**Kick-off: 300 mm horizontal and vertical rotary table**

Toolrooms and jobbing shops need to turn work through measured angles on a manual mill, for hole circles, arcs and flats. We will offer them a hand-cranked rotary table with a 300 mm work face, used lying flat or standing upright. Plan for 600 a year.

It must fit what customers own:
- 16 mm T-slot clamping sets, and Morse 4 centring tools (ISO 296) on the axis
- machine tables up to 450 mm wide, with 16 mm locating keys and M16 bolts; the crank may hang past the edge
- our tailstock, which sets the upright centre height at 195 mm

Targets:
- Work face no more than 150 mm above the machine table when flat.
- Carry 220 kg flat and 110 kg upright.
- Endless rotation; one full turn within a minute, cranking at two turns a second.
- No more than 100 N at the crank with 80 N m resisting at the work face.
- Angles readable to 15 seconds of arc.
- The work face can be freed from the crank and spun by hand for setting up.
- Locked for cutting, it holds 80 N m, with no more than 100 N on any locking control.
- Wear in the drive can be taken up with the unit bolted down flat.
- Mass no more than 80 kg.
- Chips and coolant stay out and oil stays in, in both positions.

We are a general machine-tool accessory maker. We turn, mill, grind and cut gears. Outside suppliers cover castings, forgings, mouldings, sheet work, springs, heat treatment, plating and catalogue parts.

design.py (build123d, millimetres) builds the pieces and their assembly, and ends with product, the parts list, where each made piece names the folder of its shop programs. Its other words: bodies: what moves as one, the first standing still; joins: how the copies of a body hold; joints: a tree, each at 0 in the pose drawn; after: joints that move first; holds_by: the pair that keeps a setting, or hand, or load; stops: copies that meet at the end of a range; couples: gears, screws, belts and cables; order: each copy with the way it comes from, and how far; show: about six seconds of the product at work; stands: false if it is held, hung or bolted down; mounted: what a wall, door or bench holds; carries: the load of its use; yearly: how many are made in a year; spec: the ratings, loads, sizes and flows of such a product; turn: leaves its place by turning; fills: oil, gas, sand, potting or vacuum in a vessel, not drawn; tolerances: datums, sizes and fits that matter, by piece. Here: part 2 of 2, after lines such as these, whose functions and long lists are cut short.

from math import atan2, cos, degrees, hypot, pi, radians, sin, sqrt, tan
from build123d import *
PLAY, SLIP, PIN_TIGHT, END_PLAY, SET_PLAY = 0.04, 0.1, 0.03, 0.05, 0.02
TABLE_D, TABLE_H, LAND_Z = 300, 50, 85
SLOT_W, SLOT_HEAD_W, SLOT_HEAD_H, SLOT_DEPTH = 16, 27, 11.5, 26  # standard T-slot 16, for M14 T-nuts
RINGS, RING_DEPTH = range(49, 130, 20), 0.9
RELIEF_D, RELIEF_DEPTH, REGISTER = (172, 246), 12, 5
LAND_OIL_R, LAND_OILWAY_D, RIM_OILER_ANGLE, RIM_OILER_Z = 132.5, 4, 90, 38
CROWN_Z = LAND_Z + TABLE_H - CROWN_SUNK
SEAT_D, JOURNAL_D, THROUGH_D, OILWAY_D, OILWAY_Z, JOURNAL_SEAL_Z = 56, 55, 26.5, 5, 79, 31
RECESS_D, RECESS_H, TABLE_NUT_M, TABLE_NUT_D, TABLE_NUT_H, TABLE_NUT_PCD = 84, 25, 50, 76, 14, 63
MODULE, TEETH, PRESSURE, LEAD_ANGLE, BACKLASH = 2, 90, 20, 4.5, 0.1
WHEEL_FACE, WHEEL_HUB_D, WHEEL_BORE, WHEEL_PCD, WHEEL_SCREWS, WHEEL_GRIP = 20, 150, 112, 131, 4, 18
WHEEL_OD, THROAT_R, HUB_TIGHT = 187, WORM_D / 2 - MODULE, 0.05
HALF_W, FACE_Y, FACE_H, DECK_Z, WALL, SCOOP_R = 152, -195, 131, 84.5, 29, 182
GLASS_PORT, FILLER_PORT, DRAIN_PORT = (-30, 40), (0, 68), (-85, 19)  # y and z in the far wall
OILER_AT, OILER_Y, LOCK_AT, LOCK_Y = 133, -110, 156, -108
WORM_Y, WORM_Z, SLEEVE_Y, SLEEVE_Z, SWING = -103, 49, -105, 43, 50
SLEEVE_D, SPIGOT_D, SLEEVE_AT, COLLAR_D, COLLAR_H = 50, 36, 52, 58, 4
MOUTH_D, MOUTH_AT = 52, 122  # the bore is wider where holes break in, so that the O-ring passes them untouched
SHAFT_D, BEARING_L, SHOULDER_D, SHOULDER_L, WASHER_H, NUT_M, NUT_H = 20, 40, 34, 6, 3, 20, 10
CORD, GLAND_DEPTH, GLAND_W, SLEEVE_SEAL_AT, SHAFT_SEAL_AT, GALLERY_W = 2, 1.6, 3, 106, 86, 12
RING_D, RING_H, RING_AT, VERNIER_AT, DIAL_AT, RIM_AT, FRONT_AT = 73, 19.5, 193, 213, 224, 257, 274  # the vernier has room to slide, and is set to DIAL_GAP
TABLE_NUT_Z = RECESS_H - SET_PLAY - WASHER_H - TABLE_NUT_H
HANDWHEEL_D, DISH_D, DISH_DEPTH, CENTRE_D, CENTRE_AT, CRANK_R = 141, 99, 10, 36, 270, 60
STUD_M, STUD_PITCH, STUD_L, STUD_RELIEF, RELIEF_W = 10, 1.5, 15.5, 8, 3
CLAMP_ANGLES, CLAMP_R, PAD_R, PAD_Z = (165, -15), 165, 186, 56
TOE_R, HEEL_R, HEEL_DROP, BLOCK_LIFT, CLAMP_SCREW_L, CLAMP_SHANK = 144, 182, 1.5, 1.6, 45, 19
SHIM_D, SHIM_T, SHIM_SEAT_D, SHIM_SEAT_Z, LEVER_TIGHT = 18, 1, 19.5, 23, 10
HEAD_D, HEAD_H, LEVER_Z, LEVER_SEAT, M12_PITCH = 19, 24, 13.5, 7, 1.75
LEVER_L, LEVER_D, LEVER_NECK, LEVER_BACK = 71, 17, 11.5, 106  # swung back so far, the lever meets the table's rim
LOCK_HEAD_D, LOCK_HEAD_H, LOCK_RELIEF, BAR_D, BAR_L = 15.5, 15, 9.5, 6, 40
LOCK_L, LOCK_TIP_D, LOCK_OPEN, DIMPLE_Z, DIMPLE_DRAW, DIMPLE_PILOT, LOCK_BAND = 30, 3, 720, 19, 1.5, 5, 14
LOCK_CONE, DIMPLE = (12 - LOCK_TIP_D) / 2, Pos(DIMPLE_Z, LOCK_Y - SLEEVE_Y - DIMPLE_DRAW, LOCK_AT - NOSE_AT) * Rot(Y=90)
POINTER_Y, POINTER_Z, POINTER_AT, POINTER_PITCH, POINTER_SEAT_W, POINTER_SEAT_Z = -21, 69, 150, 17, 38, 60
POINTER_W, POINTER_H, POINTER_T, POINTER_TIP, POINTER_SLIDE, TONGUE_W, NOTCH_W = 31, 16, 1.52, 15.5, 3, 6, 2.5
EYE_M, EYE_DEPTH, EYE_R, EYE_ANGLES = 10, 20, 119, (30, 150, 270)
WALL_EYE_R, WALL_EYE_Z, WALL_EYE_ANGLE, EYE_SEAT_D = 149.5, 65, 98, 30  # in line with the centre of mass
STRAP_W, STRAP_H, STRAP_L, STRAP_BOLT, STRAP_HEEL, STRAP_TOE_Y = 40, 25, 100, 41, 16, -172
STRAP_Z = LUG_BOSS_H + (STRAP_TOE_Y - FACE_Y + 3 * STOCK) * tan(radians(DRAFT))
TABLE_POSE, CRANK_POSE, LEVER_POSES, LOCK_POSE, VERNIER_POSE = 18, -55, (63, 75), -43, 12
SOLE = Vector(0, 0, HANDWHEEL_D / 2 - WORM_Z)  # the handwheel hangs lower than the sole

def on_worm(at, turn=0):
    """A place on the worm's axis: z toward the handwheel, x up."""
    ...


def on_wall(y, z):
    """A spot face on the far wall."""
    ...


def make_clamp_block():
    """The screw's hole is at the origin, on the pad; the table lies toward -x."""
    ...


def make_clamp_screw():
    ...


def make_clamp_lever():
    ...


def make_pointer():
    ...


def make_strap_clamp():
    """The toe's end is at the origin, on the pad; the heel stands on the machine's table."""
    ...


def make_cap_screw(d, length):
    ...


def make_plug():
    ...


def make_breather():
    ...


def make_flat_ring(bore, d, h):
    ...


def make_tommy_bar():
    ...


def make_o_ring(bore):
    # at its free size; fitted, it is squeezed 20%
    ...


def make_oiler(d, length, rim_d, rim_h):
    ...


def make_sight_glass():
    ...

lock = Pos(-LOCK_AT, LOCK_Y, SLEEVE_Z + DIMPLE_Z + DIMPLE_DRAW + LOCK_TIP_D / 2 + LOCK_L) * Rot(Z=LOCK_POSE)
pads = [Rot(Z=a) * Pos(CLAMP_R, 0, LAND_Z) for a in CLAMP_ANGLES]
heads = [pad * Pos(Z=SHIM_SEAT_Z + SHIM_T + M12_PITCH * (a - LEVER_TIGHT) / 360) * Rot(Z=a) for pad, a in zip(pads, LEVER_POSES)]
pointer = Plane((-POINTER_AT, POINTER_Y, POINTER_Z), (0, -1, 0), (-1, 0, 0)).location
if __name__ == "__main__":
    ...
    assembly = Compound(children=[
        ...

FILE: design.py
        lock * Pos(-BAR_L / 2, 0, LOCK_HEAD_H / 2) * Rot(Y=90) * make_tommy_bar(),  # Tommy bar-1
        *[pad * make_clamp_block() for pad in pads],  # Clamp block
        *[pad * Pos(Z=BLOCK_LIFT / 2) * make_o_ring(12) for pad in pads],  # O-ring
        *[pad * Pos(Z=SHIM_SEAT_Z) * make_flat_ring(12 + SLIP, SHIM_D, SHIM_T) for pad in pads],  # Shim ring
        *[head * make_clamp_screw() for head in heads],  # Clamp screw
        *[head * Pos(LEVER_SEAT, 0, LEVER_Z) * Rot(Y=90) * make_clamp_lever() for head in heads],  # Clamp lever
        pointer * make_pointer(),  # Pointer-1
        *[pointer * p * Pos(Z=POINTER_T) * make_cap_screw(4, 8) for p in GridLocations(POINTER_PITCH, 0, 2, 1)],  # Pointer screw
        Pos(-OILER_AT, OILER_Y, DECK_Z) * make_oiler(10, 10, 13, 1.5),  # Deck oiler-1
        on_wall(*GLASS_PORT) * make_sight_glass(),  # Sight glass-1
        *[on_wall(*port) * make_flat_ring(10.2, 13.5, 1) for port in (FILLER_PORT, DRAIN_PORT)],  # Sealing ring
        on_wall(*FILLER_PORT) * Pos(Z=1) * make_breather(),  # Breather-1
        on_wall(*DRAIN_PORT) * Pos(Z=1) * make_plug(),  # Plug-1
        Pos(0, STRAP_TOE_Y, STRAP_Z) * make_strap_clamp(),  # Strap clamp-1
    ]).locate(Pos(SOLE))


def made(material, finish, *names):
    return {name: {"folder": name.lower().replace(" ", "_"), "material": material, "finish": finish} for name in names}


def thread(male, d, pitch, start, end):
    return {"male": male, "d": d, "pitch": pitch, "from": list(start), "to": list(end)}


def copies(name, count):
    return [f"{name}-{k + 1}" for k in range(count)]


def put(way, travel, *names):
    return {"put": list(names), "from": way, "travel": travel}


UP, DOWN, OUT, FAR, FRONT = [0, 0, 1], [0, 0, -1], [-1, 0, 0], [1, 0, 0], [0, -1, 0]
FREE_CUTTING, CASE_STEEL = "free-cutting steel 11SMnPb30", "case-hardening steel 16MnCr5"
CLAMPS = [Vector(CLAMP_R, 0, LAND_Z).rotate(Axis.Z, a) for a in CLAMP_ANGLES]
STUD = thread(True, STUD_M, STUD_PITCH, (0, 0, 0), (0, 0, -STUD_L))


def level(angle):
    return Vector(1, 0, 0).rotate(Axis.Z, angle)


def radial(angle):
    """Square to the worm, so many degrees from straight up."""
    return Vector(0, 0, 1).rotate(Axis.X, -angle)


pieces = {
    **made("cast iron", "#38383a paint", "Body"),  # its machined faces stay bare
    **made("cast iron", "bright steel", "Table"),  # ground and oiled iron
    **made("cast iron", "chrome", "Handwheel"),
    **made("bronze CuAl10", "bronze", "Worm wheel"),
    **made(CASE_STEEL, "bright steel", "Taper sleeve"),
    **made("alloy steel 42CrMo4", "bright steel", "Worm shaft"),
    **made("ductile iron GJS-600", "bright steel", "Eccentric sleeve"),
    **made("steel C45", "blackened steel", "Table nut", "Lock screw", "Strap clamp"),
    **made("phosphor bronze", "bronze", "Thrust ring"),
    **made("steel C45", "chrome", "Clamp block", "Clamp screw", "Clamp lever", "Handle axle"),
    **made(FREE_CUTTING, "chrome", "Flange collar", "Vernier collar", "Minute dial", "Handle", "Peg"),
    **made(FREE_CUTTING, "blackened steel", "Knurled ring", "Handwheel washer"),
    **made("stainless steel 304", "stainless steel", "Pointer"),
    **{name: {"bought": size, "finish": "blackened steel"} for name, size in {
        "Wheel screw": "ISO4762 M8x30", "Nut screw": "ISO4762 M5x12", "Flange screw": "ISO4762 M5x12", "Pointer screw": "ISO4762 M4x8",
        "Handwheel screw": "ISO4762 M6x16", "Set screw": "ISO4026 M6x16", "Stop screw": "ISO4026 M6x20", "Jam screw": "ISO4026 M6x6",
        "Lock nut": "ISO4035 M20x1.5", "Tommy bar": "ISO2338 6x40"}.items()},
    **{name: {"bought": f"ORING {bore}x{CORD}", "material": "rubber NBR"}
       for name, bore in {"O-ring": 12, "Sleeve seal": SLEEVE_D - 2 * CORD, "Shaft seal": SHAFT_D - 2 * CORD, "Journal seal": JOURNAL_D - 2 * CORD}.items()},
    "V-ring": {"bought": "V-ring VL-275, rotary axial lip seal, NBR", "material": "rubber NBR", "finish": "black rubber", "grams": 38},
    "Needle bearing": {"bought": "needle roller thrust bearing AXK 2035, 20 x 35 x 2", "material": "bearing steel 100Cr6", "finish": "bright steel", "grams": 5},
    "Thrust washer": {"bought": "hardened thrust bearing washer AS 2035, 20 x 35 x 1", "material": "bearing steel 100Cr6", "finish": "bright steel", "grams": 5},
    "Shim ring": {"bought": "shim ring 12 x 18 x 1, steel, DIN 988", "material": "steel strip, cold rolled", "finish": "steel", "grams": 1.1},
    "Breather": {"bought": "breather plug M10x1 with splash baffle, brass, hexagon 13", "material": "brass", "finish": "brass", "grams": 13},
    "Key": {"bought": "parallel key DIN6885 A 5 x 5 x 16, steel C45", "material": "steel C45", "finish": "bright steel", "grams": 2.9},
    "Deck oiler": {"bought": "press-in ball oiler 10 with rim", "material": "brass", "finish": "brass", "grams": 5},
    "Table oiler": {"bought": "press-in ball oiler DIN3410 F 6", "material": "brass", "finish": "brass", "grams": 1},
    "Sealing ring": {"bought": "sealing ring DIN7603 A 10 x 13.5 x 1, copper", "material": "copper", "finish": "copper", "grams": 0.5},
    "Plug": {"bought": "screw plug DIN908 M10x1, steel, hexagon socket 5", "material": "mild steel S235", "finish": "zinc steel", "grams": 7.3},
    "Sight glass": {"bought": "oil sight glass M16x1.5 with NBR seal", "material": "PA6", "finish": "clear", "grams": 4},  # a clear polyamide
}
for name, threads in {
    "Body": [thread(False, 12, M12_PITCH, p, p - (0, 0, depth)) for p, depth in [(c, LAND_Z - PAD_Z) for c in CLAMPS] + [(Vector(-LOCK_AT, LOCK_Y, DECK_Z), 17)]]
            + [thread(False, EYE_M, STUD_PITCH, *[Vector(r, 0, WALL_EYE_Z).rotate(Axis.Z, WALL_EYE_ANGLE) for r in (WALL_EYE_R, WALL_EYE_R - EYE_DEPTH)])],
    "Table": [thread(False, EYE_M, STUD_PITCH, *[Vector(EYE_R, 0, z).rotate(Axis.Z, a) for z in (TABLE_H, TABLE_H - EYE_DEPTH)]) for a in EYE_ANGLES],
    "Handwheel": [thread(False, STUD_M, STUD_PITCH, (x, 0, 0), (x, 0, FRONT_AT - RIM_AT)) for x in (-CRANK_R, CRANK_R)],
    "Clamp screw": [thread(True, 12, M12_PITCH, (0, 0, -CLAMP_SHANK), (0, 0, -CLAMP_SCREW_L)), thread(False, STUD_M, STUD_PITCH, (LEVER_SEAT, 0, LEVER_Z), (-HEAD_D / 2, 0, LEVER_Z))],
    "Lock screw": [thread(True, 12, M12_PITCH, (0, 0, 0), (0, 0, LOCK_CONE - LOCK_L))],
    "Clamp lever": [STUD], "Handle axle": [STUD], "Peg": [STUD],
    **dict.fromkeys(("Plug", "Breather"), [thread(True, 10, 1, (0, 0, -1.5), (0, 0, -8))]),
    "Taper sleeve": [thread(True, TABLE_NUT_M, 1.5, (0, 0, TABLE_NUT_Z - CROWN_Z), (0, 0, TABLE_NUT_Z - CROWN_Z + TABLE_NUT_H))],
    "Table nut": [thread(False, TABLE_NUT_M, 1.5, (0, 0, 0), (0, 0, TABLE_NUT_H))],
    "Sight glass": [thread(True, 16, 1.5, (0, 0, 0), (0, 0, -8))],
}.items():
    pieces[name]["threads"] = threads

product = {
    "name": "Horizontal and vertical rotary table, 300 mm",
    "yearly": 600,
    "pieces": pieces,
    "bodies": {
        "frame": ["Body-1"],
        "table": ["Table-1", "V-ring-1", "Taper sleeve-1", "Journal seal-1", *copies("Table oiler", 2), "Worm wheel-1", *copies("Wheel screw", WHEEL_SCREWS),
                  "Thrust ring-1", "Table nut-1", "Nut screw-1"],
        "eccentric": ["Eccentric sleeve-1", "Sleeve seal-1", "Thrust washer-2", "Thrust washer-3", "Knurled ring-1", "Vernier collar-1", *copies("Set screw", 2)],
        "worm": ["Worm shaft-1", "Shaft seal-1", "Thrust washer-1", "Thrust washer-4", *copies("Needle bearing", 2), *copies("Lock nut", 2),
                 "Key-1", "Handwheel-1", "Handwheel washer-1", "Handwheel screw-1",
                 "Handle axle-1", "Peg-1", "Minute dial-1", "Set screw-3"],  # with its screw slack the dial turns on the hub for zeroing
        "handle": ["Handle-1"],
        "lock": ["Lock screw-1", "Tommy bar-1"],
        **{f"clamp {k}": [f"Clamp screw-{k}", f"Clamp lever-{k}"] for k in (1, 2)},
    },
    "joins": [["Taper sleeve-1", "Table-1", "press"], ["Worm wheel-1", "Table-1", "press"], ["Table oiler-1", "Taper sleeve-1", "press"], ["Table oiler-2", "Table-1", "press"],
              ["Deck oiler-1", "Body-1", "press"], ["Tommy bar-1", "Lock screw-1", "press"]],
    "joints": [
        {"name": "table", "type": "hinge", "on": "frame", "moves": "table", "at": SOLE + (0, 0, LAND_Z), "axis": UP},
        # two turns free the sleeve; nothing stops the screw there, and further turns take it out
        {"name": "lock", "type": "screw", "on": "frame", "moves": "lock", "at": SOLE + (-LOCK_AT, LOCK_Y, DECK_Z), "axis": UP, "pitch": M12_PITCH, "range": [0, LOCK_OPEN]},
        {"name": "disengage", "type": "hinge", "on": "frame", "moves": "eccentric", "at": SOLE + (-LOCK_AT, SLEEVE_Y, SLEEVE_Z), "axis": FAR,
         "range": [0, SWING], "after": {"lock": LOCK_OPEN}, "holds_by": ["Lock screw-1", "Eccentric sleeve-1"]},
        {"name": "crank", "type": "hinge", "on": "eccentric", "moves": "worm", "at": SOLE + (0, WORM_Y, WORM_Z), "axis": FAR},
        {"name": "handle", "type": "hinge", "on": "worm", "moves": "handle", "at": SOLE + (on_worm(FRONT_AT, CRANK_POSE) * Pos(CRANK_R, 0)).position, "axis": FAR},
        *[{"name": f"clamp {k}", "type": "screw", "on": "frame", "moves": f"clamp {k}", "at": SOLE + at, "axis": UP, "pitch": M12_PITCH, "range": [LEVER_TIGHT - pose, LEVER_BACK - pose]}
          for k, at, pose in zip((1, 2), CLAMPS, LEVER_POSES)],
    ],
    "stops": [
        *[{"joint": "disengage", "at": at, "between": ["Eccentric sleeve-1", "Stop screw-1"]} for at in (0, SWING)],
        {"joint": "lock", "at": 0, "between": ["Lock screw-1", "Eccentric sleeve-1"]},
        *[{"joint": f"clamp {k}", "at": LEVER_TIGHT - pose, "between": [f"Clamp screw-{k}", f"Shim ring-{k}"]} for k, pose in enumerate(LEVER_POSES, 1)],
        *[{"joint": f"clamp {k}", "at": LEVER_BACK - pose, "between": [f"Clamp lever-{k}", "Table-1"]} for k, pose in enumerate(LEVER_POSES, 1)],
    ],
    # the ratio holds in mesh; with the worm swung out the table turns freely by hand
    "couples": [{"follows": "table", "drive": "crank", "ratio": -1 / TEETH, "between": ["Worm wheel-1", "Worm shaft-1"]}],
    "order": [
        {"put": ["Body-1"]},
        put(UP, 20, "Deck oiler-1"), put(FAR, 20, "Sight glass-1", *copies("Sealing ring", 2)), put(FAR, 20, "Plug-1", "Breather-1"),
        {"group": "table", "steps": [
            {"put": ["Table-1"]}, put(UP, 135, "Taper sleeve-1"), put(UP, 15, "Table oiler-1"), put(level(TABLE_POSE + RIM_OILER_ANGLE), 15, "Table oiler-2"),
            put(DOWN, 35, "V-ring-1", "Journal seal-1"),
            put(DOWN, 80, "Worm wheel-1"), put(DOWN, 70, *copies("Wheel screw", WHEEL_SCREWS))]},
        put(UP, 130, "@table"), put(DOWN, 30, "Thrust ring-1"), put(DOWN, 30, "Table nut-1"), put(DOWN, 30, "Nut screw-1"),
        {"group": "worm", "steps": [
            {"put": ["Worm shaft-1"]}, *[put(OUT, 230, name) for name in ("Thrust washer-1", "Needle bearing-1", "Thrust washer-2", "Shaft seal-1", "Eccentric sleeve-1")],
            put(FAR, 135, "Sleeve seal-1"), *[put(OUT, 55, name) for name in ("Thrust washer-3", "Needle bearing-2", "Thrust washer-4")],
            put(OUT, 50, "Lock nut-1"), put(OUT, 40, "Lock nut-2"), put(radial(CRANK_POSE), 20, "Key-1")]},
        {**put(OUT, 220, "@worm"), "turn": {"at": SOLE + (0, SLEEVE_Y, SLEEVE_Z), "axis": FAR, "angle": SWING}},
        put(FRONT, 35, "Stop screw-1"), put(FRONT, 15, "Jam screw-1"),
        put(OUT, 100, "Flange collar-1"), put(OUT, 25, *copies("Flange screw", 4)),
        {"group": "lock", "steps": [{"put": ["Lock screw-1"]}, put(level(LOCK_POSE), 35, "Tommy bar-1")]},
        put(UP, 30, "@lock"),
        put(OUT, 85, "Knurled ring-1"), put(DOWN, 25, "Set screw-1"),
        put(OUT, 65, "Vernier collar-1"), put(radial(VERNIER_POSE + 90), 40, "Set screw-2"),
        {"group": "handwheel", "steps": [
            {"put": ["Handwheel-1"]}, put(FAR, 40, "Minute dial-1"), put(radial(CRANK_POSE + 180), 30, "Set screw-3"),
            put(OUT, 20, "Peg-1", "Handle-1"), put(OUT, 100, "Handle axle-1")]},
        put(OUT, 55, "@handwheel"), put(OUT, 15, "Handwheel washer-1"), put(OUT, 20, "Handwheel screw-1"),
        put(OUT, 10, "Pointer-1"), put(OUT, 15, *copies("Pointer screw", 2)), put(UP, 60, *copies("O-ring", 2)),
        *[put(level(a), 50, f"Clamp block-{k}") for k, a in enumerate(CLAMP_ANGLES, 1)],
        put(UP, 10, *copies("Shim ring", 2)), put(UP, 55, *copies("Clamp screw", 2)),
        *[put(level(a + b), 25, f"Clamp lever-{k}") for k, (a, b) in enumerate(zip(CLAMP_ANGLES, LEVER_POSES), 1)],
        put(FRONT, 30, "Strap clamp-1"),  # once the unit lies on the machine's table
    ],
    "show": [
        {"move": {"crank": 1800}, "seconds": 3.5, "steady": True},
        {"move": {f"clamp {k}": LEVER_TIGHT - pose for k, pose in enumerate(LEVER_POSES, 1)}, "seconds": 1},
        {"move": {"lock": LOCK_OPEN}, "seconds": 0.7},
        {"move": {"disengage": SWING}, "seconds": 1},
    ],
    "stands": False,  # bolted down, with the handwheel over the edge of the machine's table
    "mounted": ["Body-1", "Strap clamp-1"],  # each by an M16 bolt in the machine's slot
    "carries": [{"on": ["Table-1"], "newtons": 2500}],
    "fills": [{"in": "Body-1", "of": "mineral oil", "litres": 0.97}],  # to the middle of the sight glass
    "tolerances": {
        # the wheel's hub is never loose in its register
        "Table": {"features": [{"at": [WHEEL_HUB_D / 2, 0, REGISTER / 2], "size": "H6"}]},
        "Worm wheel": {"features": [{"at": [(WHEEL_HUB_D + HUB_TIGHT) / 2, 0, LAND_Z - WORM_Z], "size": "h6"}]},
        # the sleeve's collar turns freely behind the flange
        "Eccentric sleeve": {"datums": [[COLLAR_D / 2 - 1, 0, 0], [(MOUTH_D - PLAY) / 2, 0, -1]],
                             "features": [{"at": [COLLAR_D / 2 - 1, 0, COLLAR_H], "place": 0.02}]},
        "Flange collar": {"features": [{"at": [COLLAR_D / 2 - 1, 0, COLLAR_H + END_PLAY], "place": 0.02}]},
    },
    "spec": {
        "size": [560, 470, 157],  # over handwheel, levers and strap clamp; the table's top is 135 above the sole
        "grams": 72000,
        "mates": [["Taper sleeve-1", "MT4 socket"],
                  ["Table-1", "T-slot 16", SOLE + level(TABLE_POSE) * RINGS[-2] + (0, 0, LAND_Z + TABLE_H - SLOT_DEPTH + SLOT_HEAD_H), level(TABLE_POSE)]],
        "work": [{"drive": "crank", "by": "hand", "out": "table", "travel": 360 / TEETH, "newtons": 100000}],
        "loads": [{"on": "Table-1", "newtons": 2500, "way": DOWN}, {"on": "Table-1", "newtons": 1250, "way": [0, -1, 0]}, {"joint": "table", "newton_metres": 100}],
    },
}
